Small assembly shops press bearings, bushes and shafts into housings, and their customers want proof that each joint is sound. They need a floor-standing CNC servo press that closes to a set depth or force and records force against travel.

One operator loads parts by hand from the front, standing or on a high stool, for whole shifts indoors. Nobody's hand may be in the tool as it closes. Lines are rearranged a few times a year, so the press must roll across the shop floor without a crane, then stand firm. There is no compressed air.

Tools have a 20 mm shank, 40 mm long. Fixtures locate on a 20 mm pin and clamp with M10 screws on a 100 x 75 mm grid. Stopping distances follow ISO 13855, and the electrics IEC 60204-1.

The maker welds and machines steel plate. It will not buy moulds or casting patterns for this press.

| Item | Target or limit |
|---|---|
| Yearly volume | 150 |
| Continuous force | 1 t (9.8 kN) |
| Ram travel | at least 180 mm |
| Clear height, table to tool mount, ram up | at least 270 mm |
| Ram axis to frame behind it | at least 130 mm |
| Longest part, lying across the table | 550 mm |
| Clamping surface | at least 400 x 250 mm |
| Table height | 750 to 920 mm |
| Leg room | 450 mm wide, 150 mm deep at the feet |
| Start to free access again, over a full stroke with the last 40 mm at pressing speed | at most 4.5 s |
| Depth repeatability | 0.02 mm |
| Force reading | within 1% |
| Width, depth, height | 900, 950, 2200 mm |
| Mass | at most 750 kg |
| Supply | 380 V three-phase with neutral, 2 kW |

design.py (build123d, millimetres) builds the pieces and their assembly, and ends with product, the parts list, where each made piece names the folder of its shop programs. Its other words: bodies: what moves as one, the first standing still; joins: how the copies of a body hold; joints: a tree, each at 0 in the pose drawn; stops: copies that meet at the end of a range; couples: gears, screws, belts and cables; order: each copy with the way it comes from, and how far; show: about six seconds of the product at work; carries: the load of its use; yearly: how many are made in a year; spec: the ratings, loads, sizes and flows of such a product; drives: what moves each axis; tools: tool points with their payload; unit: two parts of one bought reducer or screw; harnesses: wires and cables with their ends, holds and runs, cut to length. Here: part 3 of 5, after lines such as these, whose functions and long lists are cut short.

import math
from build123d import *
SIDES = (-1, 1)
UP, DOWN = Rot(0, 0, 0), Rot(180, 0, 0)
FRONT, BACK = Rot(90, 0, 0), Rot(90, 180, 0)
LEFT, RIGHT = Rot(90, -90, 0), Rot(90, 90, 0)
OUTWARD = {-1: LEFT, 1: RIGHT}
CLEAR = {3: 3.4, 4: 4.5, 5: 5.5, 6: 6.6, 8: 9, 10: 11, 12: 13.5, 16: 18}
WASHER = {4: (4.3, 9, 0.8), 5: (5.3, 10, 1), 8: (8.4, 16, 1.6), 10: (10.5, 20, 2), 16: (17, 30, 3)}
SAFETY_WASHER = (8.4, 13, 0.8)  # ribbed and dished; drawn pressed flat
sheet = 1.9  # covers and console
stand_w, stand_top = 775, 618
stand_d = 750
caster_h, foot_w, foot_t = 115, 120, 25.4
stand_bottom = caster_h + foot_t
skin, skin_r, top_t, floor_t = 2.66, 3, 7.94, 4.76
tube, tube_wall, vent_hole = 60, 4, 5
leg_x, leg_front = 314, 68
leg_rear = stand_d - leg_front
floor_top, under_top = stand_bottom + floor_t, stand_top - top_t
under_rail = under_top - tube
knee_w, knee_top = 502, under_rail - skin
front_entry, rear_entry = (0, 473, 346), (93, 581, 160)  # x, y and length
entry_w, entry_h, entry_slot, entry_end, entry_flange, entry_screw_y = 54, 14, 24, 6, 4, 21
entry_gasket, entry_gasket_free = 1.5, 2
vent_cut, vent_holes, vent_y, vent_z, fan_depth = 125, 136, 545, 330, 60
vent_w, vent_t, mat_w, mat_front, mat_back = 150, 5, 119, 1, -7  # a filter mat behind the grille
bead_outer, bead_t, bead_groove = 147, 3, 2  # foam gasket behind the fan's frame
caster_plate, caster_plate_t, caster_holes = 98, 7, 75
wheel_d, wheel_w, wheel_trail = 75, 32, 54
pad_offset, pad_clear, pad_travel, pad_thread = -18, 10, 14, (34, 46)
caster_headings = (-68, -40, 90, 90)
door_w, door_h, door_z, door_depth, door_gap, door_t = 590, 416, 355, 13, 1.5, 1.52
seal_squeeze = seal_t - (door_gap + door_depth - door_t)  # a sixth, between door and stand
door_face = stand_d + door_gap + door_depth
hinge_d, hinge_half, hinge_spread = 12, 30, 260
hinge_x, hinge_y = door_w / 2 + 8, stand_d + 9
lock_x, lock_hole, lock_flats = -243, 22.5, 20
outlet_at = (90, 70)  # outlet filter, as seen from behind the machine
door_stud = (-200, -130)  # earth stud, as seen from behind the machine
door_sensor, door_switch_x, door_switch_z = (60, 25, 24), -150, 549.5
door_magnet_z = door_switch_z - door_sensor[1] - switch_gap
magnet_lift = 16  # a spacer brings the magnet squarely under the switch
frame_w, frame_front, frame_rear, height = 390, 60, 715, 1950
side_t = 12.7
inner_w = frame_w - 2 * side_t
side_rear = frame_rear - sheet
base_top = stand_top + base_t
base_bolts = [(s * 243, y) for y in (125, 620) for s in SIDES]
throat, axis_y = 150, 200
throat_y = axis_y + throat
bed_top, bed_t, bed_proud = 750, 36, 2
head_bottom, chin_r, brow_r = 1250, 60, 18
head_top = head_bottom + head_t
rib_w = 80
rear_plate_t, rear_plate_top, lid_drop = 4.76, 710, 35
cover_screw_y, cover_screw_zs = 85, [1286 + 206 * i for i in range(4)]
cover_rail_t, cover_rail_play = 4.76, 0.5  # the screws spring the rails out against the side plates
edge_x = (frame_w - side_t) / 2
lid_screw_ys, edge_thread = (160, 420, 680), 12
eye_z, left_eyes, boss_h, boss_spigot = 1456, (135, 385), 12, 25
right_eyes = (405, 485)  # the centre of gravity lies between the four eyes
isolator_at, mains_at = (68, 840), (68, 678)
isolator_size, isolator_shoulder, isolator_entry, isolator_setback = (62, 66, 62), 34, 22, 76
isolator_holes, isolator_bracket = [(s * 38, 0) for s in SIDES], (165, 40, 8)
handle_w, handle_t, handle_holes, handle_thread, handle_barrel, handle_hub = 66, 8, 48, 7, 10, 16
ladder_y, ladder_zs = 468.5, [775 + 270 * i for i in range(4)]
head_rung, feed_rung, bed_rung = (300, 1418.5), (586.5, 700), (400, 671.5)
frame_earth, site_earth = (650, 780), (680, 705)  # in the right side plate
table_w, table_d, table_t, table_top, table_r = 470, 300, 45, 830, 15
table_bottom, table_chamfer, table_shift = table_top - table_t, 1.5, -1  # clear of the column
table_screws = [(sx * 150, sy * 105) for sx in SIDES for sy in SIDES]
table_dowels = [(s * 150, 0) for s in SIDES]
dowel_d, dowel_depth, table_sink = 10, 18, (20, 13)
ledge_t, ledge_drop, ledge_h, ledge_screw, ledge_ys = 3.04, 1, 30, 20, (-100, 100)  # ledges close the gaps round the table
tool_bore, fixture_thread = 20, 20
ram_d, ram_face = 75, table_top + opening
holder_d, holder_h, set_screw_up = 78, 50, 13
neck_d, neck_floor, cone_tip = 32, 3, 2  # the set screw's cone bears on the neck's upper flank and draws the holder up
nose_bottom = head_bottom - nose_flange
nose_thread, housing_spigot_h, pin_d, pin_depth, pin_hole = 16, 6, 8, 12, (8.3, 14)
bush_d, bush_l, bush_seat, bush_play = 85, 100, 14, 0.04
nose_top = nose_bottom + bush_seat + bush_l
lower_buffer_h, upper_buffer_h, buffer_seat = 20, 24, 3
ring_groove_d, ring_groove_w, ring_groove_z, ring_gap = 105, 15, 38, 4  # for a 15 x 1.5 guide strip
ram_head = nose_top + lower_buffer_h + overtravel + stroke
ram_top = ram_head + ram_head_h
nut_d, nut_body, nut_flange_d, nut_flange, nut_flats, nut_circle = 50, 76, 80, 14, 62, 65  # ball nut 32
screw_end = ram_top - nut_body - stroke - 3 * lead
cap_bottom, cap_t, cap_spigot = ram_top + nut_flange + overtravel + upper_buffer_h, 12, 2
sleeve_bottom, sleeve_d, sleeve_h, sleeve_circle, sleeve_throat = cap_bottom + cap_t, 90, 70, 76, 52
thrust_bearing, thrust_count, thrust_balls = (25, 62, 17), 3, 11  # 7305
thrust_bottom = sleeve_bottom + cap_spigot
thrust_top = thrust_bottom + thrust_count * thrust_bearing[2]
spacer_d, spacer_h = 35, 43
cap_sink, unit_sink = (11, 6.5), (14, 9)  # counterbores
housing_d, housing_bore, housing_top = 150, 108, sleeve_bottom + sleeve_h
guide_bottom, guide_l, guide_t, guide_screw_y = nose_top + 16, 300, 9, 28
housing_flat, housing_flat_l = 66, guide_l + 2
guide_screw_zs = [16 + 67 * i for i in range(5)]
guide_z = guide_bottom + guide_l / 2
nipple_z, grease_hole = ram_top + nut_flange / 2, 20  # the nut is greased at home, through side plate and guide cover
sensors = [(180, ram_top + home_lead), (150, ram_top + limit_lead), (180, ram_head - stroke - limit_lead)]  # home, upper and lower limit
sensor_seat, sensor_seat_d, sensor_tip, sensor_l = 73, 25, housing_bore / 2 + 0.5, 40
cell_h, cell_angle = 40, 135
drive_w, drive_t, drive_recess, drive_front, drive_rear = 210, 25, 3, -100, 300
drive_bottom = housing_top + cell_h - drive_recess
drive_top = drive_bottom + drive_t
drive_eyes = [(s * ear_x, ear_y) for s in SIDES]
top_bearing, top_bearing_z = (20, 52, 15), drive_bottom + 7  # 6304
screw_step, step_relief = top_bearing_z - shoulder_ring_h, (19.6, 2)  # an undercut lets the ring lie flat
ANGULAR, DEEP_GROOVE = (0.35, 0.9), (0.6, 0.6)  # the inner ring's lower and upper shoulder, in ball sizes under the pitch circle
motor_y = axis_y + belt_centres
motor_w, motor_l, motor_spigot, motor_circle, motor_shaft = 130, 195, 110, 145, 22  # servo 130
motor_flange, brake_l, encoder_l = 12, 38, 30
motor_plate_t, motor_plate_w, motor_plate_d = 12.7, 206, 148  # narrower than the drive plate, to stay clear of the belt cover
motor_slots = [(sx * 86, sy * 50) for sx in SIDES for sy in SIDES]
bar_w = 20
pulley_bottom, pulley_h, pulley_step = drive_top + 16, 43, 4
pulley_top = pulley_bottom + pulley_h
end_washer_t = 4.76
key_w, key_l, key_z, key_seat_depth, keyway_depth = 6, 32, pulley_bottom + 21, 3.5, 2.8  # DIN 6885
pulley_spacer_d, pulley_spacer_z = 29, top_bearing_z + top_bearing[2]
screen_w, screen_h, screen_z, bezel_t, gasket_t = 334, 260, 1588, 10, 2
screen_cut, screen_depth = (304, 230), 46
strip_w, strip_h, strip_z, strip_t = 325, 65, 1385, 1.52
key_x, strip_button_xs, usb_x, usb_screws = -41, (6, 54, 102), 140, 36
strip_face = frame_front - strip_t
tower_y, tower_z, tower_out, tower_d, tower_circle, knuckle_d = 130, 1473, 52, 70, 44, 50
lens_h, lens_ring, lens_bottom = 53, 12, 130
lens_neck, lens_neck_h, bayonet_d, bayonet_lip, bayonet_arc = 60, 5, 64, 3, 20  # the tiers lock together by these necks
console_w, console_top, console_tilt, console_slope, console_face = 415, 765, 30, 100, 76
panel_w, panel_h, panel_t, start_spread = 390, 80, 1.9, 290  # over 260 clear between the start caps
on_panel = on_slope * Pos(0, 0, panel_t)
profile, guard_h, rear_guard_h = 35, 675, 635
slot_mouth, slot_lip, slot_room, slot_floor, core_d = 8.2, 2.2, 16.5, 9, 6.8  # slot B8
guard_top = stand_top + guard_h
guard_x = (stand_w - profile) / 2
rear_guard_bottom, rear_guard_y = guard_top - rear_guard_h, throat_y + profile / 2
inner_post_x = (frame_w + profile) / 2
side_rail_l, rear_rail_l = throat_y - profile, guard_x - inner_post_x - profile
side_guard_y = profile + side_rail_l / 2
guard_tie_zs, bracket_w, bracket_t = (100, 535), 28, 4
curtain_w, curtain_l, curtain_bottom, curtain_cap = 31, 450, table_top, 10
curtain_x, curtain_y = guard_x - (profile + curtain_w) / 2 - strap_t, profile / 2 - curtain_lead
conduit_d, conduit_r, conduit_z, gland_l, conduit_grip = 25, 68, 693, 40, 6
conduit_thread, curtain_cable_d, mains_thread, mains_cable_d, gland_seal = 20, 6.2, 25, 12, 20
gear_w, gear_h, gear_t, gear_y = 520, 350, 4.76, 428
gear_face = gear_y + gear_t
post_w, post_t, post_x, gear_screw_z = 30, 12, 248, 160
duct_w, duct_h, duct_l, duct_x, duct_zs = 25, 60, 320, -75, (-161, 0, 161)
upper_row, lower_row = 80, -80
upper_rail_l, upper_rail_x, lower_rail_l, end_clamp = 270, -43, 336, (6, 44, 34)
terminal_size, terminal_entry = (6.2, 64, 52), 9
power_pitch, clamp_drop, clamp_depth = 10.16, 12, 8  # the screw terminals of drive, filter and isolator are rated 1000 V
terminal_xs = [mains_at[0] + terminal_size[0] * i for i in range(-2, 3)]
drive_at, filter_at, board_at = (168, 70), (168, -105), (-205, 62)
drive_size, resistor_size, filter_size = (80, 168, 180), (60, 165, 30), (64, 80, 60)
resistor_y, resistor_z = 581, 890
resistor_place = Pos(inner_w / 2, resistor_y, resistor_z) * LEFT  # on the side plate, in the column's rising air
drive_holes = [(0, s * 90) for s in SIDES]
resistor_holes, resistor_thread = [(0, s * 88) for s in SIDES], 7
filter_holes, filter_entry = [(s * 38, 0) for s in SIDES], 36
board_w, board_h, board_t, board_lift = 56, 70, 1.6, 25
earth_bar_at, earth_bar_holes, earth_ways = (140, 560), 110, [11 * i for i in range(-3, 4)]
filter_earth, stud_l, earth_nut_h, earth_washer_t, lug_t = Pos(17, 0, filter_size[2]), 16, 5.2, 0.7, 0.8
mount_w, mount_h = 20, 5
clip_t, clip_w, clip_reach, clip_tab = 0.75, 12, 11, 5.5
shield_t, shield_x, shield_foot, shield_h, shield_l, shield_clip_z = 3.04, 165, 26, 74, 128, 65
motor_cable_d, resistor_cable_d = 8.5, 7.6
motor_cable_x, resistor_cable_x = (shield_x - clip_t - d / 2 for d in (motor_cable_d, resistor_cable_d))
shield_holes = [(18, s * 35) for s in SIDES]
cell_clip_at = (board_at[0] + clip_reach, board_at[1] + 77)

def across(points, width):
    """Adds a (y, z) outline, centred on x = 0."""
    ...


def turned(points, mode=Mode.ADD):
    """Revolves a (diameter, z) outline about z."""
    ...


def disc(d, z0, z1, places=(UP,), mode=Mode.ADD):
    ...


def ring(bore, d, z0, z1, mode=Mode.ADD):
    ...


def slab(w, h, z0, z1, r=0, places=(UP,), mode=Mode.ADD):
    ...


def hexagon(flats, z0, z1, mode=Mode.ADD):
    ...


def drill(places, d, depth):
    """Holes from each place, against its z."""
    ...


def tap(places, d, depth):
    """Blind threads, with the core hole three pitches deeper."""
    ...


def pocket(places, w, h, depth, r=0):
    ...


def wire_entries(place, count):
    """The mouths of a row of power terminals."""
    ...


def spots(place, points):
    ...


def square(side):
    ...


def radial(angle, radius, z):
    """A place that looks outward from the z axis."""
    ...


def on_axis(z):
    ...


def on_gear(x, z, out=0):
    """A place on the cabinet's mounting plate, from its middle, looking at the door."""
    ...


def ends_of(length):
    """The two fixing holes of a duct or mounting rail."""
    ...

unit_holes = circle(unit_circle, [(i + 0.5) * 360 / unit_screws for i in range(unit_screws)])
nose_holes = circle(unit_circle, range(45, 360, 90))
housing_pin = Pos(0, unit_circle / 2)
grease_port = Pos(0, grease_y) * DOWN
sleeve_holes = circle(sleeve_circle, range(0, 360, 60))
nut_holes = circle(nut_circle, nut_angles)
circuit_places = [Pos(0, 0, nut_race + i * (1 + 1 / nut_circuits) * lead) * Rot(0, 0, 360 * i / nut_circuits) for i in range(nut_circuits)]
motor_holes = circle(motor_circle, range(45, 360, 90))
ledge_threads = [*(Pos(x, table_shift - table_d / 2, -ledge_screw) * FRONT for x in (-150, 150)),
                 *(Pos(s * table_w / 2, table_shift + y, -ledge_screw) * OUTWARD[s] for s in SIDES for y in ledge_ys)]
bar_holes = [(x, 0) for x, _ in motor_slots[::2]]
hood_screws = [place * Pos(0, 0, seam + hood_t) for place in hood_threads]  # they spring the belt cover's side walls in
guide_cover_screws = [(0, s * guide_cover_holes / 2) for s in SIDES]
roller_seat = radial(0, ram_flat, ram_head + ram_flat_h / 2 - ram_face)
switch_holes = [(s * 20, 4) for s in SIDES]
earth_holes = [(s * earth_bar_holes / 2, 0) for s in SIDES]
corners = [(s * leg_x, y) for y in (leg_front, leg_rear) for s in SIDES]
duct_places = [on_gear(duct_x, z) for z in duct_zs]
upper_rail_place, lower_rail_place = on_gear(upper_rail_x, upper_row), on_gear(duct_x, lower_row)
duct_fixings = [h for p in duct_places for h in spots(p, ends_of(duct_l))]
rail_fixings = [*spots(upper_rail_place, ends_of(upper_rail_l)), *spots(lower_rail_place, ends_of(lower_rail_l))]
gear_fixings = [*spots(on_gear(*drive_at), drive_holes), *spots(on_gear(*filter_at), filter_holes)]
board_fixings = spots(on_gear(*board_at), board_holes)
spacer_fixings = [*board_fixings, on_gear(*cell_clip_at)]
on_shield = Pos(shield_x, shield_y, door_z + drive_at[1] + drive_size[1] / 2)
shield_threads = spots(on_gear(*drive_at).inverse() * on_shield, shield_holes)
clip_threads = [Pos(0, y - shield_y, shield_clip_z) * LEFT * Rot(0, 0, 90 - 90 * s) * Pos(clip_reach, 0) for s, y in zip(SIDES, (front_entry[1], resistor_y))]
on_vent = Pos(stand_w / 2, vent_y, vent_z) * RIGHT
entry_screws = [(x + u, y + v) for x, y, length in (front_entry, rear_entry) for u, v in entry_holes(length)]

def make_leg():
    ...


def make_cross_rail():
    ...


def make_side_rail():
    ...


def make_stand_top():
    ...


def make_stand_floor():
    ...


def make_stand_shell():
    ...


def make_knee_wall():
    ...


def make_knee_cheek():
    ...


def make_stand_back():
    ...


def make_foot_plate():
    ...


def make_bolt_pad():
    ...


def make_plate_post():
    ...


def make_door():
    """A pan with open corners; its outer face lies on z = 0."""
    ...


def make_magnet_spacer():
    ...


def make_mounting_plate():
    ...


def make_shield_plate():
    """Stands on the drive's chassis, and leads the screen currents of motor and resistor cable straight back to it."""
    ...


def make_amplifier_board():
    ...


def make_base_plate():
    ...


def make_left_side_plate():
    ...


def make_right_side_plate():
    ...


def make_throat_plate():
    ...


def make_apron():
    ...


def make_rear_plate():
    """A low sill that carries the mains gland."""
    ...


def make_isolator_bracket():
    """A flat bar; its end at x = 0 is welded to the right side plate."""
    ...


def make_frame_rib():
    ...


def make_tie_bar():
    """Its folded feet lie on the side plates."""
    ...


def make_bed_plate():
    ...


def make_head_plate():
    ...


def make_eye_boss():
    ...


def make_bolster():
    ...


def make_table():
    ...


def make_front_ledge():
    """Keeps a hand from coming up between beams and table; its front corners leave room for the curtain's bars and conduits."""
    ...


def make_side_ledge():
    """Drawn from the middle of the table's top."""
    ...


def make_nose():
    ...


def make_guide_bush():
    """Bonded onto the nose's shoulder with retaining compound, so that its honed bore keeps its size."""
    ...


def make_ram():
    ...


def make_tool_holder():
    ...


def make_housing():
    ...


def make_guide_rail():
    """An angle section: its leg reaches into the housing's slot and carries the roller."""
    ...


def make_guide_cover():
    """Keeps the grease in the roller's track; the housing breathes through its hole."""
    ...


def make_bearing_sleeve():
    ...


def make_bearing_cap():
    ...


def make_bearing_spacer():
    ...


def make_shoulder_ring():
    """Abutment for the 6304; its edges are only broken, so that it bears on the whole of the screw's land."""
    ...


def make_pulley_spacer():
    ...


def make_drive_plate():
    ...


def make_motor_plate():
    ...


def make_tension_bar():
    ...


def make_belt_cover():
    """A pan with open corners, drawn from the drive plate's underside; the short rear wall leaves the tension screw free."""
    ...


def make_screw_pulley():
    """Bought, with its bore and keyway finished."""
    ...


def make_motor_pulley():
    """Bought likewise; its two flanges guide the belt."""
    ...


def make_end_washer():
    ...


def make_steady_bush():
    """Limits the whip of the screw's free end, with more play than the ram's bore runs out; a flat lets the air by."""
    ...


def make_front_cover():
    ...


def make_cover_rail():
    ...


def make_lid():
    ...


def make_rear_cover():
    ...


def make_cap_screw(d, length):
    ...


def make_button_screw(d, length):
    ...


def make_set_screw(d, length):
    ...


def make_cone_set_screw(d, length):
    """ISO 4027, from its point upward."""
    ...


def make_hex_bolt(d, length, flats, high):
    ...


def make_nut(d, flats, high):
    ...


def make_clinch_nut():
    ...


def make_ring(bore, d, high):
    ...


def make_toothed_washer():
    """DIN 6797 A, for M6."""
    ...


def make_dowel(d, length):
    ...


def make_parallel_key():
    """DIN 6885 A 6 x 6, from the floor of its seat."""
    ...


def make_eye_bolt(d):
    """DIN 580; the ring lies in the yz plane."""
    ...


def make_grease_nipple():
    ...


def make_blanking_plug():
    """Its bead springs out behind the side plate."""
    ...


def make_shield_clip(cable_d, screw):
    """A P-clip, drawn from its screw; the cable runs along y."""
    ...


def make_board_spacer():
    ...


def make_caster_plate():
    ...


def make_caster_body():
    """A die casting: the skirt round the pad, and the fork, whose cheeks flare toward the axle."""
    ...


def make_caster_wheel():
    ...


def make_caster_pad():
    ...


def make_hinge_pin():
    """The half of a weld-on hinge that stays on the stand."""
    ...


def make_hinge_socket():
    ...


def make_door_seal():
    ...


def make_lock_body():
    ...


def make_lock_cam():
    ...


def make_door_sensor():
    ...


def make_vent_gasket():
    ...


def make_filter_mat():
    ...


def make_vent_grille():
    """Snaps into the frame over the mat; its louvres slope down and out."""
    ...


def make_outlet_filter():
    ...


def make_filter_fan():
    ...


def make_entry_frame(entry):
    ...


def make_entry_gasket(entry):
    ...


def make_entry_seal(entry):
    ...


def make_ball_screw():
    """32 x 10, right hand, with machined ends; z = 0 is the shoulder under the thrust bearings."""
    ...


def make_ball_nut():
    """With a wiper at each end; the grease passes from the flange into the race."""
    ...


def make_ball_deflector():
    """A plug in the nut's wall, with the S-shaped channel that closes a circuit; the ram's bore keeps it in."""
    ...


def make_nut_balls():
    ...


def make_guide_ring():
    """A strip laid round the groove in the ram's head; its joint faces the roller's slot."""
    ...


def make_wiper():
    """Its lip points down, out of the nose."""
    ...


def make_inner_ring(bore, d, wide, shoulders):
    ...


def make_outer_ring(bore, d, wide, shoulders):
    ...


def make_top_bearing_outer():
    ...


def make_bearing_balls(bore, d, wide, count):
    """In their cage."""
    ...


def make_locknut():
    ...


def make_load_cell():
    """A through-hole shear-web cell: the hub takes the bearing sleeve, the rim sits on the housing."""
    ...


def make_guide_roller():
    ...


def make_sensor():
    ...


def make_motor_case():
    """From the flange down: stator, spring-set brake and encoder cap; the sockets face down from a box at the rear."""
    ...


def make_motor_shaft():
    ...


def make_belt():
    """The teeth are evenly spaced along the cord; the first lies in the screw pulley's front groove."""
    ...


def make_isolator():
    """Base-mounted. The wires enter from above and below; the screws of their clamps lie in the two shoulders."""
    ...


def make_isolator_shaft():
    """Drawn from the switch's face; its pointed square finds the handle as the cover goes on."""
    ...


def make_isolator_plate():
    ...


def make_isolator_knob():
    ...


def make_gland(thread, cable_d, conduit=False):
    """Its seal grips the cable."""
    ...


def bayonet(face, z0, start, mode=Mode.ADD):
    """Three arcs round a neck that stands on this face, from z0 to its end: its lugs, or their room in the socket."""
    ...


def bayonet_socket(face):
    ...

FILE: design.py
def make_tower_lens():
    """A tier, with the carrier of its LEDs standing in the middle."""
    d, low, high = tower_d - 4, -lens_neck_h, lens_h + lens_neck_h
    with BuildPart() as part:
        turned([(0, low), (lens_neck, low), (lens_neck, 0), (d, 0), (d, lens_h), (lens_neck, lens_h), (lens_neck, high), (lens_neck - 10, high),
                (lens_neck - 10, lens_h - 2), (d - 4, lens_h - 4), (d - 4, 2), (0, 2)])
        hexagon(20, 2, lens_h - 8)
        for face in (DOWN, Pos(0, 0, lens_h)):
            bayonet(face, bayonet_lip, 0)
    return part.part


def make_tower_ring():
    with BuildPart() as part:
        ring(lens_neck, tower_d, 0, lens_ring)
        for face in (UP, Pos(0, 0, lens_ring) * DOWN):
            bayonet_socket(face)
    return part.part


def make_tower_cap():
    with BuildPart() as part:
        turned([(lens_neck, 0), (tower_d, 0), (tower_d, 14, 4), (0, 14), (0, lens_ring), (lens_neck, lens_ring)])
        bayonet_socket(UP)
    return part.part


# ---------------------------------------------------------------- bought: cabinet gear

def make_duct(length, entries):
    """A slotted wiring duct along x, open toward +z; fingers are broken out at the entries (x, side)."""
    count = int(length / 12.5)
    xs = [12.5 * (i - (count - 1) / 2) for i in range(count)]
    fingers = [Pos(x, s * (duct_w - 1.5) / 2) for x in xs for s in SIDES if all(abs(x - at) > 9.5 for at, side in entries if side == s)]
    with BuildPart() as part:
        slab(length, duct_w, 0, 10)
        pocket([Pos(0, 0, 10)], length, duct_w - 3, 8)
        slab(7, 1.5, 10, duct_h, places=fingers)
        slab(length, 1.2, duct_h - 5, duct_h - 3, places=[Pos(0, s * duct_w / 2) for s in SIDES], mode=Mode.SUBTRACT)
        drill(spots(Pos(0, 0, 2), ends_of(length)), CLEAR[4], 2)
    return part.part


def make_duct_lid(length):
    with BuildPart() as part:
        slab(length, duct_w + 2, duct_h - 5, duct_h + 1.5)
        slab(length, duct_w, duct_h - 3, duct_h, mode=Mode.SUBTRACT)
        slab(length, duct_w - 1.2, duct_h - 5, duct_h, mode=Mode.SUBTRACT)
    return part.part


def make_din_rail(length):
    """DIN rail 35 x 7.5."""
    with BuildPart() as part:
        half = [(13.5, 0), (13.5, 6.5), (17.5, 6.5), (17.5, 7.5), (12.5, 7.5), (12.5, 1)]
        across([*half, *((-u, v) for u, v in half[::-1])], length)
        drill(spots(Pos(0, 0, 1), ends_of(length)), CLEAR[4], 1)
    return part.part


def shoulder_of(deep):
    return min(0.75 * deep, 56)


def make_rail_device(wide, high, deep, ways=0, pitch=0, kind=None, sockets=()):
    """A housing that clips over the rail's lips. Above and below runs a row of clamps, each with its wire entry and its screw in the shoulder."""
    shoulder, xs = shoulder_of(deep), [pitch * (i - (ways - 1) / 2) for i in range(ways)]
    clamps = [Pos(x, s * high / 2, shoulder - clamp_drop) * Rot(0, 0, 90 + 90 * s) * FRONT for x in xs for s in SIDES]
    clamps = [c for c in clamps if all((c.position - place.position).length > 9 for place, _, _ in sockets)]
    with BuildPart() as part:
        half = [(17.5, 7.5), (17.5, 6.5), (16.9, 6.5), (17.5, 3), (high / 2, 3), (high / 2, shoulder), (high / 4, shoulder), (high / 4, deep)]
        across([*half, *((-u, v) for u, v in half[::-1])], wide)
        if clamps:
            drill(clamps, min(pitch - 0.8, 6), clamp_depth)
            drill([c * Pos(0, clamp_drop, -6) * BACK for c in clamps], min(pitch - 0.8, 7), 2)
        for place, _, mouth in sockets:
            pocket([place], *mouth)
        if kind == "breaker":
            slab(wide - 4, 6, deep, deep + 8, 1, [Pos(0, 6)])  # toggle
        elif kind == "contactor":
            pocket([Pos(0, 0, deep)], 12, 16, 4, 1)  # window over the armature
        elif kind == "supply":
            pocket([Pos(0, 6 * i, deep) for i in range(-2, 3)], wide - 12, 3, 3)  # air slots
        elif kind == "controller":
            disc(2.5, deep, deep + 0.5, [Pos(x, 0) for x in xs])  # lamps
        elif kind == "terminal":
            drill([Pos(0, s * terminal_entry, deep) for s in SIDES], pitch - 1.2, clamp_depth)
    return part.part


def footed(wide, high, deep, foot, holes):
    """Adds a housing on a foot plate with its screw holes."""
    slab(*foot, 0, 2, 3)
    slab(wide, high, 2, deep, 2)
    drill(spots(Pos(0, 0, 2), holes), CLEAR[4], 2)


def make_servo_drive():
    wide, high, deep = drive_size
    with BuildPart() as part:
        footed(*drive_size, (wide, high + 24), drive_holes)
        pocket([Pos(-wide / 2, 0, z) * LEFT * Rot(0, 0, 90) for z in range(70, 160, 8)], 5, high, 16)  # heat sink
        pocket([Pos(-8, 66, deep)], 44, 14, 1, 1)  # display
        disc(6, deep, deep + 1.5, [Pos(x, 50) for x in range(-26, 11, 12)])
        for place, _, mouth in drive_sockets.values():
            pocket([place], *mouth)
        for place, count in drive_terminals.values():
            wire_entries(place, count)
        tap(shield_threads, 4, 8)  # in the earthed chassis
    return part.part


def make_braking_resistor():
    wide, high, deep = resistor_size
    with BuildPart() as part:
        footed(*resistor_size, (wide, high + 23), resistor_holes)
        pocket([Pos(7 * i, 0, deep) for i in range(-3, 4)], 4, high, 2)
    return part.part


def make_mains_filter():
    wide, high, _ = filter_size
    with BuildPart() as part:
        footed(*filter_size, (wide + 24, high), filter_holes)
        tap([filter_earth], 6, 14)
        for place, count in filter_terminals.values():
            wire_entries(place, count)
    return part.part


def make_tie_mount():
    with BuildPart() as part:
        slab(mount_w, mount_w, 0, 1.5, 2)
        slab(6, 10, 1.5, mount_h)
        slab(6, 6, 1.5, mount_h - 1.2, mode=Mode.SUBTRACT)
    return part.part


def make_earth_bar():
    with BuildPart() as part:
        slab(earth_bar_holes + 14, 12, 0, 10)
        drill(spots(Pos(0, 0, 10), earth_holes), CLEAR[5], 10)
        drill([Pos(x, 0, 10) for x in earth_ways], 3.5, 9)
        screws = [Pos(x, 10, 5) * BACK for x in earth_ways]
        disc(6.5, -4, 0, screws)
        pocket(screws, 1, 7, 1.5)
    return part.part


# ---------------------------------------------------------------- places

casters = [Pos(*c) * Rot(0, 0, a) for c, a in zip(corners, caster_headings)]
wheel_places = [c * Pos(wheel_trail, 0, wheel_d / 2) * FRONT for c in casters]
pad_places = [c * Pos(pad_offset, 0) for c in casters]
on_door = Pos(0, door_face, door_z) * BACK
lock_place = on_door * Pos(-lock_x, 0)
vents = [on_vent, on_door * Pos(*outlet_at)]
magnet_place = on_door * Pos(-door_switch_x, door_magnet_z - door_z)
switch_place = Pos(door_switch_x, stand_d, door_switch_z) * BACK
stud_place = on_door * Pos(*door_stud) * DOWN
hinge_places = [Pos(hinge_x, hinge_y, door_z + s * hinge_spread / 2) for s in SIDES]
boss_places = [Pos(s * frame_w / 2, y, eye_z) * OUTWARD[s] * Rot(0, 0, 90 * (y == left_eyes[0])) for s, ys in zip(SIDES, (left_eyes, right_eyes)) for y in ys]
rungs = [*((ladder_y, z) for z in ladder_zs), feed_rung, bed_rung, head_rung]
strip_loom = (-151, 108, strip_z + 30)  # the x of its plug, and the y and z at which it runs behind the switches
mount_places = [on_gear(185, duct_zs[0]) * Rot(0, 0, 90), on_gear(108, 20), Pos(earth_bar_at[0] + 33, 650, floor_top), stud_place * Pos(0, -60, door_t), on_gear(108, 130),
                Pos(-122, frame_front + sheet, strip_loom[2]) * BACK * Rot(0, 0, 90)]
entry_places = [Pos(x, y, stand_top + entry_gasket) for x, y, _ in (front_entry, rear_entry)]
earth_place = Pos(inner_w / 2, *frame_earth) * LEFT
earth_seats = [earth_place, stud_place * Pos(0, 0, door_t + earth_nut_h), on_gear(*filter_at) * filter_earth, Pos(frame_w / 2, *site_earth) * RIGHT]
handle_place = Pos(isolator_at[0], frame_rear, isolator_at[1]) * BACK
isolator_place = handle_place * Pos(0, 0, -isolator_setback)
clip_places = {"motor": on_shield * clip_threads[0], "resistor": on_shield * clip_threads[1], "cell": on_gear(*cell_clip_at, board_lift) * Rot(0, 0, 180)}
mains_place = Pos(mains_at[0], side_rear, mains_at[1]) * BACK
on_motor = Pos(0, motor_y, drive_top)
shaft_ends = [on_axis(pulley_top), Pos(0, motor_y, pulley_top)]
end_screw_seats = [*(p * Pos(0, 0, end_washer_t) for p in shaft_ends), on_axis(screw_end - 20) * DOWN]
motor_screw_seats = spots(on_motor * Pos(0, 0, -motor_flange) * DOWN, motor_holes)
guide_place = Pos(housing_flat, axis_y, guide_z)
guide_cover_place = guide_place * Pos(guide_t + sheet, 0) * RIGHT
# Two bearings in tandem take the pressing force; the third, back to back with them, takes the pull
thrust_places = [*(on_axis(thrust_bottom + i * thrust_bearing[2]) for i in range(thrust_count - 1)), on_axis(thrust_top) * DOWN]
on_screen = Pos(0, frame_front - gasket_t, screen_z) * FRONT
on_strip = Pos(0, strip_face, strip_z) * FRONT
key_place = on_strip * Pos(key_x, 0)
strip_buttons = [on_strip * Pos(x, 0) for x in strip_button_xs]
console_buttons = [on_panel * Pos(s * start_spread / 2, 0) for s in (-1, 1, 0)]
gland_places = [Pos(s * console_w / 2, curtain_y, conduit_z) * OUTWARD[s] for s in SIDES]
on_tower = Pos(frame_w / 2 + tower_out, tower_y, tower_z)
lens_places = [on_tower * Pos(0, 0, lens_bottom + i * (lens_h + lens_ring)) for i in range(3)]
curtains = [Pos(s * curtain_x, curtain_y, curtain_bottom) * Rot(0, 0, 90 - 90 * s) for s in SIDES]
side_rail_zs = (stand_top + profile / 2, guard_top - profile / 2)
rear_rail_zs = (rear_guard_bottom + profile / 2, guard_top - profile / 2)
side_rails = [Pos(s * guard_x, throat_y, z) * FRONT for z in side_rail_zs for s in SIDES]
rear_rails = [Pos(s * (inner_post_x + profile / 2), rear_guard_y, z) * OUTWARD[s] for z in rear_rail_zs for s in SIDES]
rail_ends = [rail * end for rails, length in ((side_rails, side_rail_l), (rear_rails, rear_rail_l)) for rail in rails
             for end in (Pos(0, 0, -slot_lip) * DOWN, Pos(0, 0, length + slot_lip))]
side_panes = [Pos(s * guard_x, side_guard_y, stand_top + guard_h / 2) * RIGHT for s in SIDES]
rear_panes = [Pos(s * (guard_x + inner_post_x) / 2, rear_guard_y, guard_top - rear_guard_h / 2) * FRONT for s in SIDES]
tie_zs = [rear_guard_bottom + z for z in guard_tie_zs]
inner_ties = [Pos(s * inner_post_x, throat_y + profile, z) * BACK for s in SIDES for z in tie_zs]

# Gear on the cabinet's rails: width, height, depth, row, the x of each copy, the clamps in a row and their pitch
logic_h, logic_d = 80, 70
rail_gear = {
    "Controller": (140, logic_h, logic_d, upper_row, [-99], 38, 3.5),
    "Safety controller": (90, logic_h, logic_d, upper_row, [20], 18, 5),
    "Brake relay": (16, 76, logic_d, upper_row, [76], 3, 5),
    "Terminal": (*terminal_size, lower_row, terminal_xs[:3], 1, terminal_size[0]),
    "Neutral terminal": (*terminal_size, lower_row, terminal_xs[3:4], 1, terminal_size[0]),
    "Earth terminal": (*terminal_size, lower_row, terminal_xs[4:], 1, terminal_size[0]),
    "Main breaker": (54, 80, 70, lower_row, [24], 3, 18),
    "Contactor": (45, 76, 74, lower_row, [-27, -73], 5, 9),  # top: A1, 21 and three poles; bottom: A2, 22 and three poles
    "Control breaker": (18, 80, 70, lower_row, [-106], 1, 18),
    "Power supply": (54, 90, 125, lower_row, [-146], 8, 6.35),  # mains at the top, 24 V at the bottom
    "Distribution block": (54, 64, 60, lower_row, [-204], 10, 5),  # odd clamps +24 V, even clamps 0 V
}

# Sockets: place, plug, and the width, height and depth of the mouth
RJ45 = ("RJ45", (11.9, 6.9, 13))
SIGNAL_PLUG = {poles: (f"pluggable 3.81 {poles}", (3.81 * poles + 1.5, 7.5, 6)) for poles in (2, 4, 6, 8)}
data_x = -66
rail_sockets = {
    "Controller": {"screen data": (Pos(rail_gear["Controller"][4][0] - data_x, logic_h / 2, shoulder_of(logic_d) - clamp_drop) * BACK, *RJ45),
                   "bus": (Pos(-49, 10, logic_d), *RJ45)},
    "Safety controller": {"enable": (Pos(-20, -10, logic_d), *SIGNAL_PLUG[6]), "door": (Pos(20, 10, logic_d), *SIGNAL_PLUG[4]),
                          "thermal": (Pos(-15, 10, logic_d), *SIGNAL_PLUG[2]), "motion": (Pos(20, -10, logic_d), *SIGNAL_PLUG[8])},
}
drive_sockets = {
    "encoder": (Pos(30, drive_size[1] / 2, 40.5) * BACK * Rot(0, 0, 90), "D-sub 9", (17, 8.5, 6)),
    "enable": (Pos(18, 0, drive_size[2]), *SIGNAL_PLUG[6]),
    "motion": (Pos(18, -20, drive_size[2]), *SIGNAL_PLUG[8]),
    "bus": (Pos(18, 20, drive_size[2]), *RJ45),
}
screen_sockets = {
    "power": (Pos(-142, -80, -screen_depth) * DOWN, "pluggable 5.08 2", (12, 9, 8)),
    "data": (Pos(-105, -80, -screen_depth) * DOWN, *RJ45),
    "usb": (Pos(120, -80, -screen_depth) * DOWN, "USB-A", (12.6, 5.2, 12)),
}
# Power terminals: place and poles
drive_terminals = {
    "mains": (Pos(0, -drive_size[1] / 2, filter_entry) * FRONT, 4),
    "motor": (Pos(drive_at[0] - motor_cable_x, drive_size[1] / 2, front_entry[1] - gear_face) * BACK * Rot(0, 0, 90), 4),
    "resistor": (Pos(drive_at[0] - resistor_cable_x, drive_size[1] / 2, resistor_y - gear_face) * BACK * Rot(0, 0, 90), 3),
}
filter_terminals = {"in": (Pos(0, -filter_size[1] / 2, filter_entry) * FRONT, 3), "out": (Pos(0, filter_size[1] / 2, filter_entry) * Rot(-90, 0, 0), 4)}

# Panel wires: from and to (copy, first and last clamp, 1 top or -1 bottom), depth in the duct, wire, amps, nets
FEEDER, PHASE, LIVE, SIGNAL = "2.5 mm2 black 600 V", "1.5 mm2 black 600 V", "1 mm2 red 600 V", "0.5 mm2 blue 600 V"
panel_wires = {
    "Breaker feed": (("Terminal-1", 1, 3, 1), ("Main breaker-1", 1, 3, 1), 35, FEEDER, 4, "L1 L2 L3"),
    "Breaker to contactor": (("Main breaker-1", 1, 3, -1), ("Contactor-1", 3, 5, -1), 45, PHASE, 4, "1L1 1L2 1L3"),
    "Contactor link": (("Contactor-1", 3, 5, 1), ("Contactor-2", 3, 5, 1), 47, PHASE, 4, "2L1 2L2 2L3"),
    "Control feed": (("Terminal-1", 1, 1, -1), ("Control breaker-1", 1, 1, -1), 28, FEEDER, 0.7, "L1"),
    "Supply live": (("Control breaker-1", 1, 1, 1), ("Power supply-1", 6, 6, 1), 43, LIVE, 0.7, "3L1"),
    "Supply neutral": (("Neutral terminal-1", 1, 2, 1), ("Power supply-1", 7, 8, 1), 55, LIVE, 0.7, "N PE"),
    "Supply output": (("Power supply-1", 3, 4, -1), ("Distribution block-1", 9, 10, -1), 42, "1.5 mm2 blue 600 V", 5.6, "+24V 0V"),
    "Controller supply": (("Distribution block-1", 9, 10, 1), ("Controller-1", 6, 7, -1), 39, SIGNAL, 2.2, "+24V 0V"),
    "Safety supply": (("Distribution block-1", 1, 2, 1), ("Safety controller-1", 4, 5, -1), 16, SIGNAL, 1.8, "+24V 0V"),
    "Safety output supply": (("Distribution block-1", 5, 6, 1), ("Safety controller-1", 6, 7, -1), 22, SIGNAL, 1.4, "+24V 0V"),
    "Safety status": (("Safety controller-1", 1, 3, -1), ("Controller-1", 33, 35, -1), 40, SIGNAL, 0.1, "START SAFE RESET"),
    "First contactor coil": (("Safety controller-1", 8, 9, -1), ("Contactor-1", 1, 2, 1), 33, SIGNAL, 0.2, "K1 EDM1"),
    "Second contactor coil": (("Safety controller-1", 10, 11, -1), ("Contactor-2", 1, 2, 1), 27, SIGNAL, 0.2, "K2 EDM3"),
    "First coil return": (("Distribution block-1", 4, 4, -1), ("Contactor-1", 1, 1, -1), 52, SIGNAL, 0.2, "0V"),
    "Second coil return": (("Distribution block-1", 6, 6, -1), ("Contactor-2", 1, 1, -1), 34, SIGNAL, 0.2, "0V"),
    "Mirror link": (("Contactor-1", 2, 2, -1), ("Contactor-2", 2, 2, -1), 47, SIGNAL, 0.1, "EDM2"),
    "Brake supply": (("Safety controller-1", 15, 17, -1), ("Brake relay-1", 1, 3, -1), 44, SIGNAL, 1, "SAFE24 0V LIFT"),
}
to_filter, to_fan, to_board, to_earth = ("Contactor-2", 3, 5, -1), ("Distribution block-1", 1, 2, -1), ("Controller-1", 1, 3, -1), ("Power supply-1", 5, 5, -1)
# The clamps of the field cables, which come down onto the upper row
field_clamps = {
    "strip": ("Controller-1", 2, 10, 1), "screen power": ("Controller-1", 11, 12, 1), "lower limit": ("Controller-1", 14, 16, 1),
    "home": ("Controller-1", 18, 20, 1), "upper limit": ("Controller-1", 22, 24, 1), "tower": ("Controller-1", 34, 37, 1),
    "emitter": ("Safety controller-1", 1, 2, 1), "right start": ("Safety controller-1", 3, 6, 1), "receiver": ("Safety controller-1", 7, 10, 1),
    "left start": ("Safety controller-1", 11, 14, 1), "stop": ("Safety controller-1", 15, 18, 1), "brake": ("Brake relay-1", 1, 2, 1),
}


def terminal_of(copy, first, last, side):
    """The x and z of the middle of these clamps, and the z of the duct that they face."""
    name, _, number = copy.rpartition("-")
    _, high, _, row, xs, ways, pitch = rail_gear[name]
    return xs[int(number) - 1] + (first + last - ways - 1) / 2 * pitch, row + side * high / 2, duct_zs[1 + (side + (1 if row > 0 else -1)) // 2]


drops = {name: terminal_of(*clamps)[0] for name, clamps in field_clamps.items()} | {"screen data": data_x, "cell": board_at[0]}
cable_ds = {"strip": 5.8, "screen power": 5.6, "lower limit": 4, "home": 4, "upper limit": 4, "screen data": 5.8, "tower": 5, "emitter": curtain_cable_d,
            "right start": 5, "receiver": curtain_cable_d, "left start": 5, "stop": 5, "brake": 5.6, "cell": 5.3, "encoder": 5.3, "motor": motor_cable_d,
            "thermal": 5, "feed": 10.6, "earth": 3.7, "resistor": resistor_cable_d}
# The x at which each cable passes the cabinet's roof
entry_xs = {front_entry: drops | {"cell": -161, "encoder": 138, "motor": motor_cable_x},
            rear_entry: {"thermal": 35, "feed": mains_at[0], "earth": 125, "resistor": resistor_cable_x}}


def duct_entries(z):
    ends = [*(end for link in panel_wires.values() for end in link[:2]), to_filter, to_fan, to_board, to_earth]
    entries = [(terminal_of(*end)[0], -end[3]) for end in ends if terminal_of(*end)[2] == z]
    entries += [(x, s) for x in drops.values() for s in SIDES] if z > 0 else [(board_at[0], 1)] if z == 0 else []
    return [(duct_x - x, side) for x, side in entries]


def row_ends(row):
    """The x of the end clamps that keep a row from sliding along its rail."""
    edges = [x + s * (wide + end_clamp[0]) / 2 for wide, _, _, on, xs, *_ in rail_gear.values() if on == row for x in xs for s in SIDES]
    return min(edges), max(edges)


def on_rail(name):
    *sizes, row, xs, ways, pitch = rail_gear[name]
    device = make_rail_device(*sizes, ways, pitch, name.split()[-1].lower(), rail_sockets.get(name, {}).values())
    return [on_gear(x, row) * device for x in xs]


def at_each(places, piece):
    return [place * piece for place in places]


if __name__ == "__main__":
    assembly = Compound(children=[
        Pos(0, 0, stand_bottom) * make_stand_floor(),  # Stand floor-1
        *at_each(spots(Pos(0, 0, stand_bottom), corners), make_leg()),  # Leg
        *at_each([Pos(tube / 2 - leg_x, y, under_rail + tube / 2) * RIGHT * Rot(0, 0, 90) for y in (leg_front, gear_y - tube / 2 + 2 * tube_wall, leg_rear)], make_cross_rail()),  # Cross rail
        *at_each([Pos(s * leg_x, leg_front + tube / 2, z + tube / 2) * BACK * Rot(0, 0, 90 * s) for z in (under_rail, floor_top) for s in SIDES], make_side_rail()),  # Side rail
        *at_each([Pos(s * post_x, gear_y - post_t / 2, floor_top) for s in SIDES], make_plate_post()),  # Plate post
        Pos(0, 0, under_top) * make_stand_top(),  # Stand top-1

        *at_each(spots(Pos(0, 0, under_top), base_bolts), make_bolt_pad()),  # Bolt pad
        *at_each(spots(Pos(0, 0, caster_h), corners), make_foot_plate()),  # Foot plate
        *at_each([Pos(s * (knee_w + skin) / 2, 0) for s in SIDES], make_knee_cheek()),  # Knee cheek
        UP * make_knee_wall(),  # Knee wall-1
        UP * make_stand_shell(),  # Stand shell-1
        Pos(0, stand_d) * FRONT * make_stand_back(),  # Stand back-1
        *at_each(spots(UP, corners), make_caster_plate()),  # Caster plate
        *at_each(casters, make_caster_body()),  # Caster body
        *at_each(wheel_places, make_caster_wheel()),  # Caster wheel
        *at_each(pad_places, make_caster_pad()),  # Caster pad
        *at_each([h for c in corners for h in spots(Pos(*c, caster_h - caster_plate_t) * DOWN, square(caster_holes))], make_hex_bolt(8, 25, 13, 5.3)),  # Caster bolt

        on_door * make_door(),  # Door-1
        on_door * Pos(0, 0, seal_squeeze / 2 - door_t) * DOWN * make_door_seal(),  # Door seal-1
        *at_each(hinge_places, make_hinge_pin()),  # Hinge pin
        *at_each(hinge_places, make_hinge_socket()),  # Hinge socket
        lock_place * make_lock_body(),  # Lock body-1
        lock_place * Rot(0, 0, 90) * make_lock_cam(),  # Lock cam-1
        lock_place * Pos(0, 0, -door_t) * DOWN * make_nut(22, 27, 5),  # Lock nut-1
        stud_place * make_dowel(6, stud_l),  # Earth stud-1
        *at_each([stud_place * Pos(0, 0, door_t), earth_seats[1] * Pos(0, 0, earth_washer_t + lug_t)], make_nut(6, 10, earth_nut_h)),  # Earth nut
        magnet_place * Pos(0, 0, -door_t) * make_magnet_spacer(),  # Magnet spacer-1
        magnet_place * Pos(0, 0, -door_t - magnet_lift) * make_door_sensor(),  # Door magnet-1
        *at_each(spots(magnet_place, switch_holes), make_button_screw(4, 25)),  # Magnet screw
        switch_place * Pos(0, 0, -skin) * make_door_sensor(),  # Door switch-1
        *at_each(spots(switch_place, switch_holes), make_ring(*WASHER[4])),  # Switch washer
        *at_each(spots(switch_place * Pos(0, 0, WASHER[4][2]), switch_holes), make_button_screw(4, 12)),  # Switch screw
        on_vent * make_filter_fan(),  # Filter fan-1
        vents[1] * make_outlet_filter(),  # Outlet filter-1
        *at_each(vents, make_filter_mat()),  # Filter mat
        *at_each(vents, make_vent_grille()),  # Vent grille
        *at_each([p * Pos(0, 0, bead_groove - bead_t) for p in vents], make_vent_gasket()),  # Vent gasket
        *at_each([h for p in vents for h in spots(p * Pos(0, 0, vent_t), square(vent_holes))], make_button_screw(4, 10)),  # Vent screw
        *at_each([h for p, t in zip(vents, (skin, door_t)) for h in spots(p * Pos(0, 0, -t) * DOWN, square(vent_holes))], make_clinch_nut()),  # Vent nut
        entry_places[0] * make_entry_gasket(front_entry),  # Front entry gasket-1
        entry_places[0] * make_entry_frame(front_entry),  # Front entry frame-1
        entry_places[0] * make_entry_seal(front_entry),  # Front entry seal-1
        entry_places[1] * make_entry_gasket(rear_entry),  # Rear entry gasket-1
        entry_places[1] * make_entry_frame(rear_entry),  # Rear entry frame-1
        entry_places[1] * make_entry_seal(rear_entry),  # Rear entry seal-1
        *at_each(spots(Pos(0, 0, stand_top + entry_gasket + entry_flange), entry_screws), make_button_screw(5, 12)),  # Entry screw

        on_gear(0, 0) * make_mounting_plate(),  # Mounting plate-1
        *at_each([on_gear(sx * post_x, sz * gear_screw_z) for sx in SIDES for sz in SIDES], make_cap_screw(6, 12)),  # Plate screw
        duct_places[0] * make_duct(duct_l, duct_entries(duct_zs[0])),  # Lower duct-1
        duct_places[1] * make_duct(duct_l, duct_entries(duct_zs[1])),  # Middle duct-1
        duct_places[2] * make_duct(duct_l, duct_entries(duct_zs[2])),  # Upper duct-1
        *at_each(duct_places, make_duct_lid(duct_l)),  # Duct lid
        *at_each([p * Pos(0, 0, 2) for p in duct_fixings], make_button_screw(4, 8)),  # Duct screw
        upper_rail_place * make_din_rail(upper_rail_l),  # Upper DIN rail-1
        lower_rail_place * make_din_rail(lower_rail_l),  # Lower DIN rail-1
        *at_each([p * Pos(0, 0, 1) for p in rail_fixings], make_button_screw(4, 6)),  # DIN rail screw
        *on_rail("Controller"),  # Controller
        *on_rail("Safety controller"),  # Safety controller
        *on_rail("Brake relay"),  # Brake relay
        *on_rail("Main breaker"),  # Main breaker
        *on_rail("Contactor"),  # Contactor
        *on_rail("Control breaker"),  # Control breaker
        *on_rail("Power supply"),  # Power supply
        *on_rail("Distribution block"),  # Distribution block
        *on_rail("Terminal"),  # Terminal
        *on_rail("Neutral terminal"),  # Neutral terminal
        *on_rail("Earth terminal"),  # Earth terminal
        *at_each([on_gear(x, row) for row in (upper_row, lower_row) for x in row_ends(row)], make_rail_device(*end_clamp)),  # End clamp
        on_gear(*drive_at) * make_servo_drive(),  # Servo drive-1
        on_gear(*filter_at) * make_mains_filter(),  # Mains filter-1
        *at_each([p * Pos(0, 0, 2) for p in gear_fixings], make_cap_screw(4, 8)),  # Gear screw
        on_shield * make_shield_plate(),  # Shield plate-1
        clip_places["motor"] * make_shield_clip(motor_cable_d, 4),  # Motor shield clip-1
        clip_places["resistor"] * make_shield_clip(resistor_cable_d, 4),  # Resistor shield clip-1
        *at_each([*spots(on_shield * Pos(0, 0, shield_t), shield_holes), *(on_shield * p * Pos(0, 0, 2 * clip_t) for p in clip_threads)], make_cap_screw(4, 8)),  # Shield screw
        *at_each(spacer_fixings, make_board_spacer()),  # Board spacer
        clip_places["cell"] * make_shield_clip(cable_ds["cell"], 3),  # Cell shield clip-1
        on_gear(*board_at, board_lift) * make_amplifier_board(),  # Amplifier board-1
        *at_each([*(p * Pos(0, 0, board_lift + board_t) for p in board_fixings), clip_places["cell"] * Pos(0, 0, 2 * clip_t)], make_button_screw(3, 6)),  # Board screw
        Pos(*earth_bar_at, floor_top) * make_earth_bar(),  # Earth bar-1
        *at_each(spots(Pos(*earth_bar_at, floor_top + 10), earth_holes), make_ring(*WASHER[5])),  # Earth bar washer
        *at_each(spots(Pos(*earth_bar_at, floor_top + 10 + WASHER[5][2]), earth_holes), make_cap_screw(5, 16)),  # Earth bar screw
        *at_each(mount_places, make_tie_mount()),  # Tie mount

        Pos(0, 0, stand_top) * make_base_plate(),  # Base plate-1
        Pos(-edge_x, 0) * make_left_side_plate(),  # Left side plate-1
        Pos(edge_x, 0) * make_right_side_plate(),  # Right side plate-1
        Pos(0, throat_y) * FRONT * make_throat_plate(),  # Throat plate-1
        Pos(0, frame_front) * FRONT * make_apron(),  # Apron-1
        Pos(0, side_rear - rear_plate_t) * FRONT * make_rear_plate(),  # Rear plate-1
        Pos(inner_w / 2 - isolator_at[0], 0) * isolator_place * make_isolator_bracket(),  # Isolator bracket-1
        on_axis(bed_top) * make_bed_plate(),  # Bed plate-1
        on_axis(head_top) * make_head_plate(),  # Head plate-1
        *at_each([*(Pos(0, throat_y + side_t + rib_w / 2, z) for z in (bed_top - 25, head_bottom + 18)), *(Pos(0, side_rear, z) * FRONT for z in (1330, 1900))], make_frame_rib()),  # Frame rib
        *at_each([Pos(0, *rung) * (UP if rung in (head_rung, bed_rung) else FRONT) for rung in rungs], make_tie_bar()),  # Tie bar
        *at_each(boss_places, make_eye_boss()),  # Eye boss
        *at_each([p * Pos(0, 0, boss_h) for p in boss_places], make_eye_bolt(16)),  # Eye bolt
        *at_each(spots(Pos(0, 0, base_top), base_bolts), make_ring(*WASHER[16])),  # Base washer
        *at_each(spots(Pos(0, 0, base_top + WASHER[16][2]), base_bolts), make_cap_screw(16, 55)),  # Base bolt
        *at_each(earth_seats, make_toothed_washer()),  # Earth washer
        *at_each([p * Pos(0, 0, earth_washer_t + lug_t) for p in (earth_seats[0], *earth_seats[2:])], make_cap_screw(6, 12)),  # Earth screw
        resistor_place * make_braking_resistor(),  # Braking resistor-1
        *at_each(spots(resistor_place * Pos(0, 0, 2), resistor_holes), make_cap_screw(4, 8)),  # Resistor screw
        isolator_place * make_isolator(),  # Isolator-1
        isolator_place * Pos(0, 0, isolator_size[2]) * make_isolator_shaft(),  # Isolator shaft-1
        *at_each(spots(isolator_place * Pos(0, 0, 2), isolator_holes), make_cap_screw(4, 8)),  # Isolator screw
        handle_place * make_isolator_plate(),  # Isolator plate-1
        handle_place * make_isolator_knob(),  # Isolator knob-1
        *at_each(spots(handle_place * Pos(0, 0, -sheet) * DOWN, square(handle_holes)), make_button_screw(4, 8)),  # Handle screw
        mains_place * make_gland(mains_thread, mains_cable_d),  # Mains gland-1
        mains_place * Pos(0, 0, -rear_plate_t) * DOWN * make_nut(mains_thread, 32, 6),  # Gland nut-1
        on_axis(table_bottom) * make_bolster(),  # Bolster-1
        on_axis(table_top) * make_table(),  # Table-1
        *at_each(spots(on_axis(bed_top - dowel_depth), table_dowels), make_dowel(dowel_d, 70)),  # Table dowel
        *at_each(spots(on_axis(table_top - table_sink[1]), table_screws), make_cap_screw(12, 90)),  # Table screw
        UP * make_front_ledge(),  # Front ledge-1
        *at_each([on_axis(table_top) * Pos(0, table_shift) * Rot(0, 0, 90 - 90 * s) for s in SIDES], make_side_ledge()),  # Side ledge
        *at_each([on_axis(table_top) * p * Pos(0, 0, ledge_t) for p in ledge_threads], make_button_screw(5, 10)),  # Ledge screw

        on_axis(nose_bottom) * make_nose(),  # Nose-1
        on_axis(nose_bottom + bush_seat) * make_guide_bush(),  # Guide bush-1
        on_axis(nose_bottom) * make_wiper(),  # Wiper-1
        on_axis(nose_top) * make_ring(80, 102, lower_buffer_h),  # Lower buffer-1
        *at_each([on_axis(nose_bottom) * grease_port, on_axis(ram_top) * radial(0, nut_flats / 2, nut_flange / 2)], make_grease_nipple()),  # Grease nipple
        *at_each(spots(on_axis(nose_bottom + unit_sink[1]) * DOWN, nose_holes), make_cap_screw(8, 20)),  # Nose screw
        on_axis(head_top) * make_housing(),  # Housing-1
        on_axis(head_top - pin_depth) * housing_pin * make_dowel(pin_d, 2 * pin_depth),  # Housing pin-1
        *at_each(spots(on_axis(head_bottom + unit_sink[1]) * DOWN, unit_holes), make_cap_screw(8, 55)),  # Housing screw
        *at_each([guide_place, guide_place * DOWN], make_guide_rail()),  # Guide rail
        *at_each([Pos(housing_flat + guide_t, axis_y + s * guide_screw_y, guide_bottom + z) * RIGHT for s in SIDES for z in guide_screw_zs], make_cap_screw(5, 20)),  # Guide screw
        guide_cover_place * make_guide_cover(),  # Guide cover-1
        *at_each(spots(guide_cover_place, guide_cover_screws), make_button_screw(5, 10)),  # Guide cover screw
        Pos(frame_w / 2, axis_y, nipple_z) * RIGHT * make_blanking_plug(),  # Blanking plug-1
        *at_each([on_axis(0) * radial(a, sensor_tip, z) for a, z in sensors], make_sensor()),  # Proximity sensor
        *at_each([on_axis(0) * radial(a, sensor_seat, z) for a, z in sensors], make_nut(12, 18, 6)),  # Sensor nut
        on_axis(ram_face) * make_ram(),  # Ram-1
        on_axis(ram_face - holder_h) * make_tool_holder(),  # Tool holder-1
        on_axis(ram_face) * radial(-90, (neck_d + cone_tip) / 2, set_screw_up) * make_cone_set_screw(8, 20),  # Holder set screw-1
        on_axis(ram_face - holder_h) * radial(-90, tool_bore / 2 + 25, set_screw_up) * make_set_screw(8, 25),  # Tool set screw-1
        on_axis(ram_face) * roller_seat * make_ring(*WASHER[10]),  # Roller washer-1
        on_axis(ram_face) * roller_seat * Pos(0, 0, WASHER[10][2]) * make_guide_roller(),  # Guide roller-1
        on_axis(ram_head + ring_groove_z) * make_guide_ring(),  # Guide ring-1
        on_axis(ram_top) * make_ball_nut(),  # Ball nut-1
        *at_each([on_axis(ram_top) * p for p in circuit_places], make_nut_balls()),  # Nut balls
        *at_each([on_axis(ram_top) * p for p in circuit_places], make_ball_deflector()),  # Ball deflector
        *at_each(spots(on_axis(ram_top + nut_flange), nut_holes), make_cap_screw(8, 30)),  # Nut screw
        on_axis(thrust_bottom) * make_ball_screw(),  # Ball screw-1
        on_axis(screw_end) * make_steady_bush(),  # Steady bush-1
        on_axis(sleeve_bottom) * make_bearing_sleeve(),  # Bearing sleeve-1
        *at_each(thrust_places, make_inner_ring(*thrust_bearing, ANGULAR)),  # Thrust bearing inner
        *at_each(thrust_places, make_bearing_balls(*thrust_bearing, thrust_balls)),  # Thrust bearing balls
        *at_each(thrust_places, make_outer_ring(*thrust_bearing, ANGULAR)),  # Thrust bearing outer
        on_axis(cap_bottom) * make_bearing_cap(),  # Bearing cap-1
        *at_each(spots(on_axis(cap_bottom + cap_sink[1]) * DOWN, sleeve_holes), make_cap_screw(6, 20)),  # Cap screw
        on_axis(cap_bottom - upper_buffer_h) * make_ring(36, 50, upper_buffer_h + buffer_seat),  # Upper buffer-1
        on_axis(thrust_top) * make_bearing_spacer(),  # Bearing spacer-1
        on_axis(thrust_top + spacer_h) * make_locknut(),  # Locknut-1
        on_axis(housing_top) * make_load_cell(),  # Load cell-1
        *at_each(spots(on_axis(housing_top + cell_h - 12), sleeve_holes), make_cap_screw(6, 40)),  # Cell screw
        on_axis(drive_bottom) * make_drive_plate(),  # Drive plate-1
        *at_each(spots(on_axis(drive_top - unit_sink[1]), unit_holes), make_cap_screw(8, 70)),  # Drive plate screw
        *at_each(spots(on_axis(drive_top), drive_eyes), make_eye_bolt(10)),  # Unit eye bolt
        on_axis(screw_step) * make_shoulder_ring(),  # Shoulder ring-1
        on_axis(top_bearing_z) * make_inner_ring(*top_bearing, DEEP_GROOVE),  # Top bearing inner-1
        on_axis(top_bearing_z) * make_top_bearing_outer(),  # Top bearing outer-1
        on_axis(pulley_spacer_z) * make_pulley_spacer(),  # Pulley spacer-1
        on_axis(pulley_bottom) * make_screw_pulley(),  # Screw pulley-1
        on_motor * make_motor_plate(),  # Motor plate-1
        on_motor * make_motor_case(),  # Motor case-1
        on_motor * make_motor_shaft(),  # Motor shaft-1
        *at_each([*end_screw_seats, *motor_screw_seats], make_ring(*SAFETY_WASHER)),  # Safety washer
        *at_each([p * Pos(0, 0, SAFETY_WASHER[2]) for p in motor_screw_seats], make_cap_screw(8, 25)),  # Motor screw
        *at_each(spots(on_motor * Pos(0, 0, motor_plate_t), motor_slots), make_ring(*WASHER[8])),  # Motor plate washer
        *at_each(spots(on_motor * Pos(0, 0, motor_plate_t + WASHER[8][2]), motor_slots), make_cap_screw(8, 30)),  # Motor plate screw
        on_axis(drive_top) * Pos(0, drive_rear - bar_w / 2) * make_tension_bar(),  # Tension bar-1
        *at_each(spots(on_axis(drive_top + bar_w) * Pos(0, drive_rear - bar_w / 2), bar_holes), make_cap_screw(8, 35)),  # Bar screw
        on_axis(drive_top + motor_plate_t / 2) * Pos(0, drive_rear) * BACK * make_cap_screw(6, 40),  # Tension screw-1
        Pos(0, motor_y, pulley_bottom) * make_motor_pulley(),  # Motor pulley-1
        *at_each([Pos(0, y) * radial(0, d / 2 - key_seat_depth, key_z) for y, d in ((axis_y, top_bearing[0]), (motor_y, motor_shaft))], make_parallel_key()),  # Parallel key
        *at_each(shaft_ends, make_end_washer()),  # End washer
        *at_each([p * Pos(0, 0, SAFETY_WASHER[2]) for p in end_screw_seats], make_cap_screw(8, 20)),  # End screw
        on_axis(pulley_bottom + pulley_h / 2) * make_belt(),  # Belt-1
        on_axis(drive_bottom) * make_belt_cover(),  # Belt cover-1
        *at_each([on_axis(drive_bottom) * p for p in hood_screws], make_button_screw(5, 10)),  # Belt cover screw

        UP * make_front_cover(),  # Front cover-1
        *at_each([Pos(s * ((inner_w - cover_rail_t) / 2 - cover_rail_play), 0) for s in SIDES], make_cover_rail()),  # Cover rail
        *at_each([Pos(s * frame_w / 2, cover_screw_y, z) * OUTWARD[s] for s in SIDES for z in cover_screw_zs], make_button_screw(5, 20)),  # Front cover screw
        UP * make_lid(),  # Lid-1
        *at_each([Pos(s * edge_x, y, height) for s in SIDES for y in lid_screw_ys], make_button_screw(5, 10)),  # Lid screw
        Pos(0, side_rear) * FRONT * make_rear_cover(),  # Rear cover-1
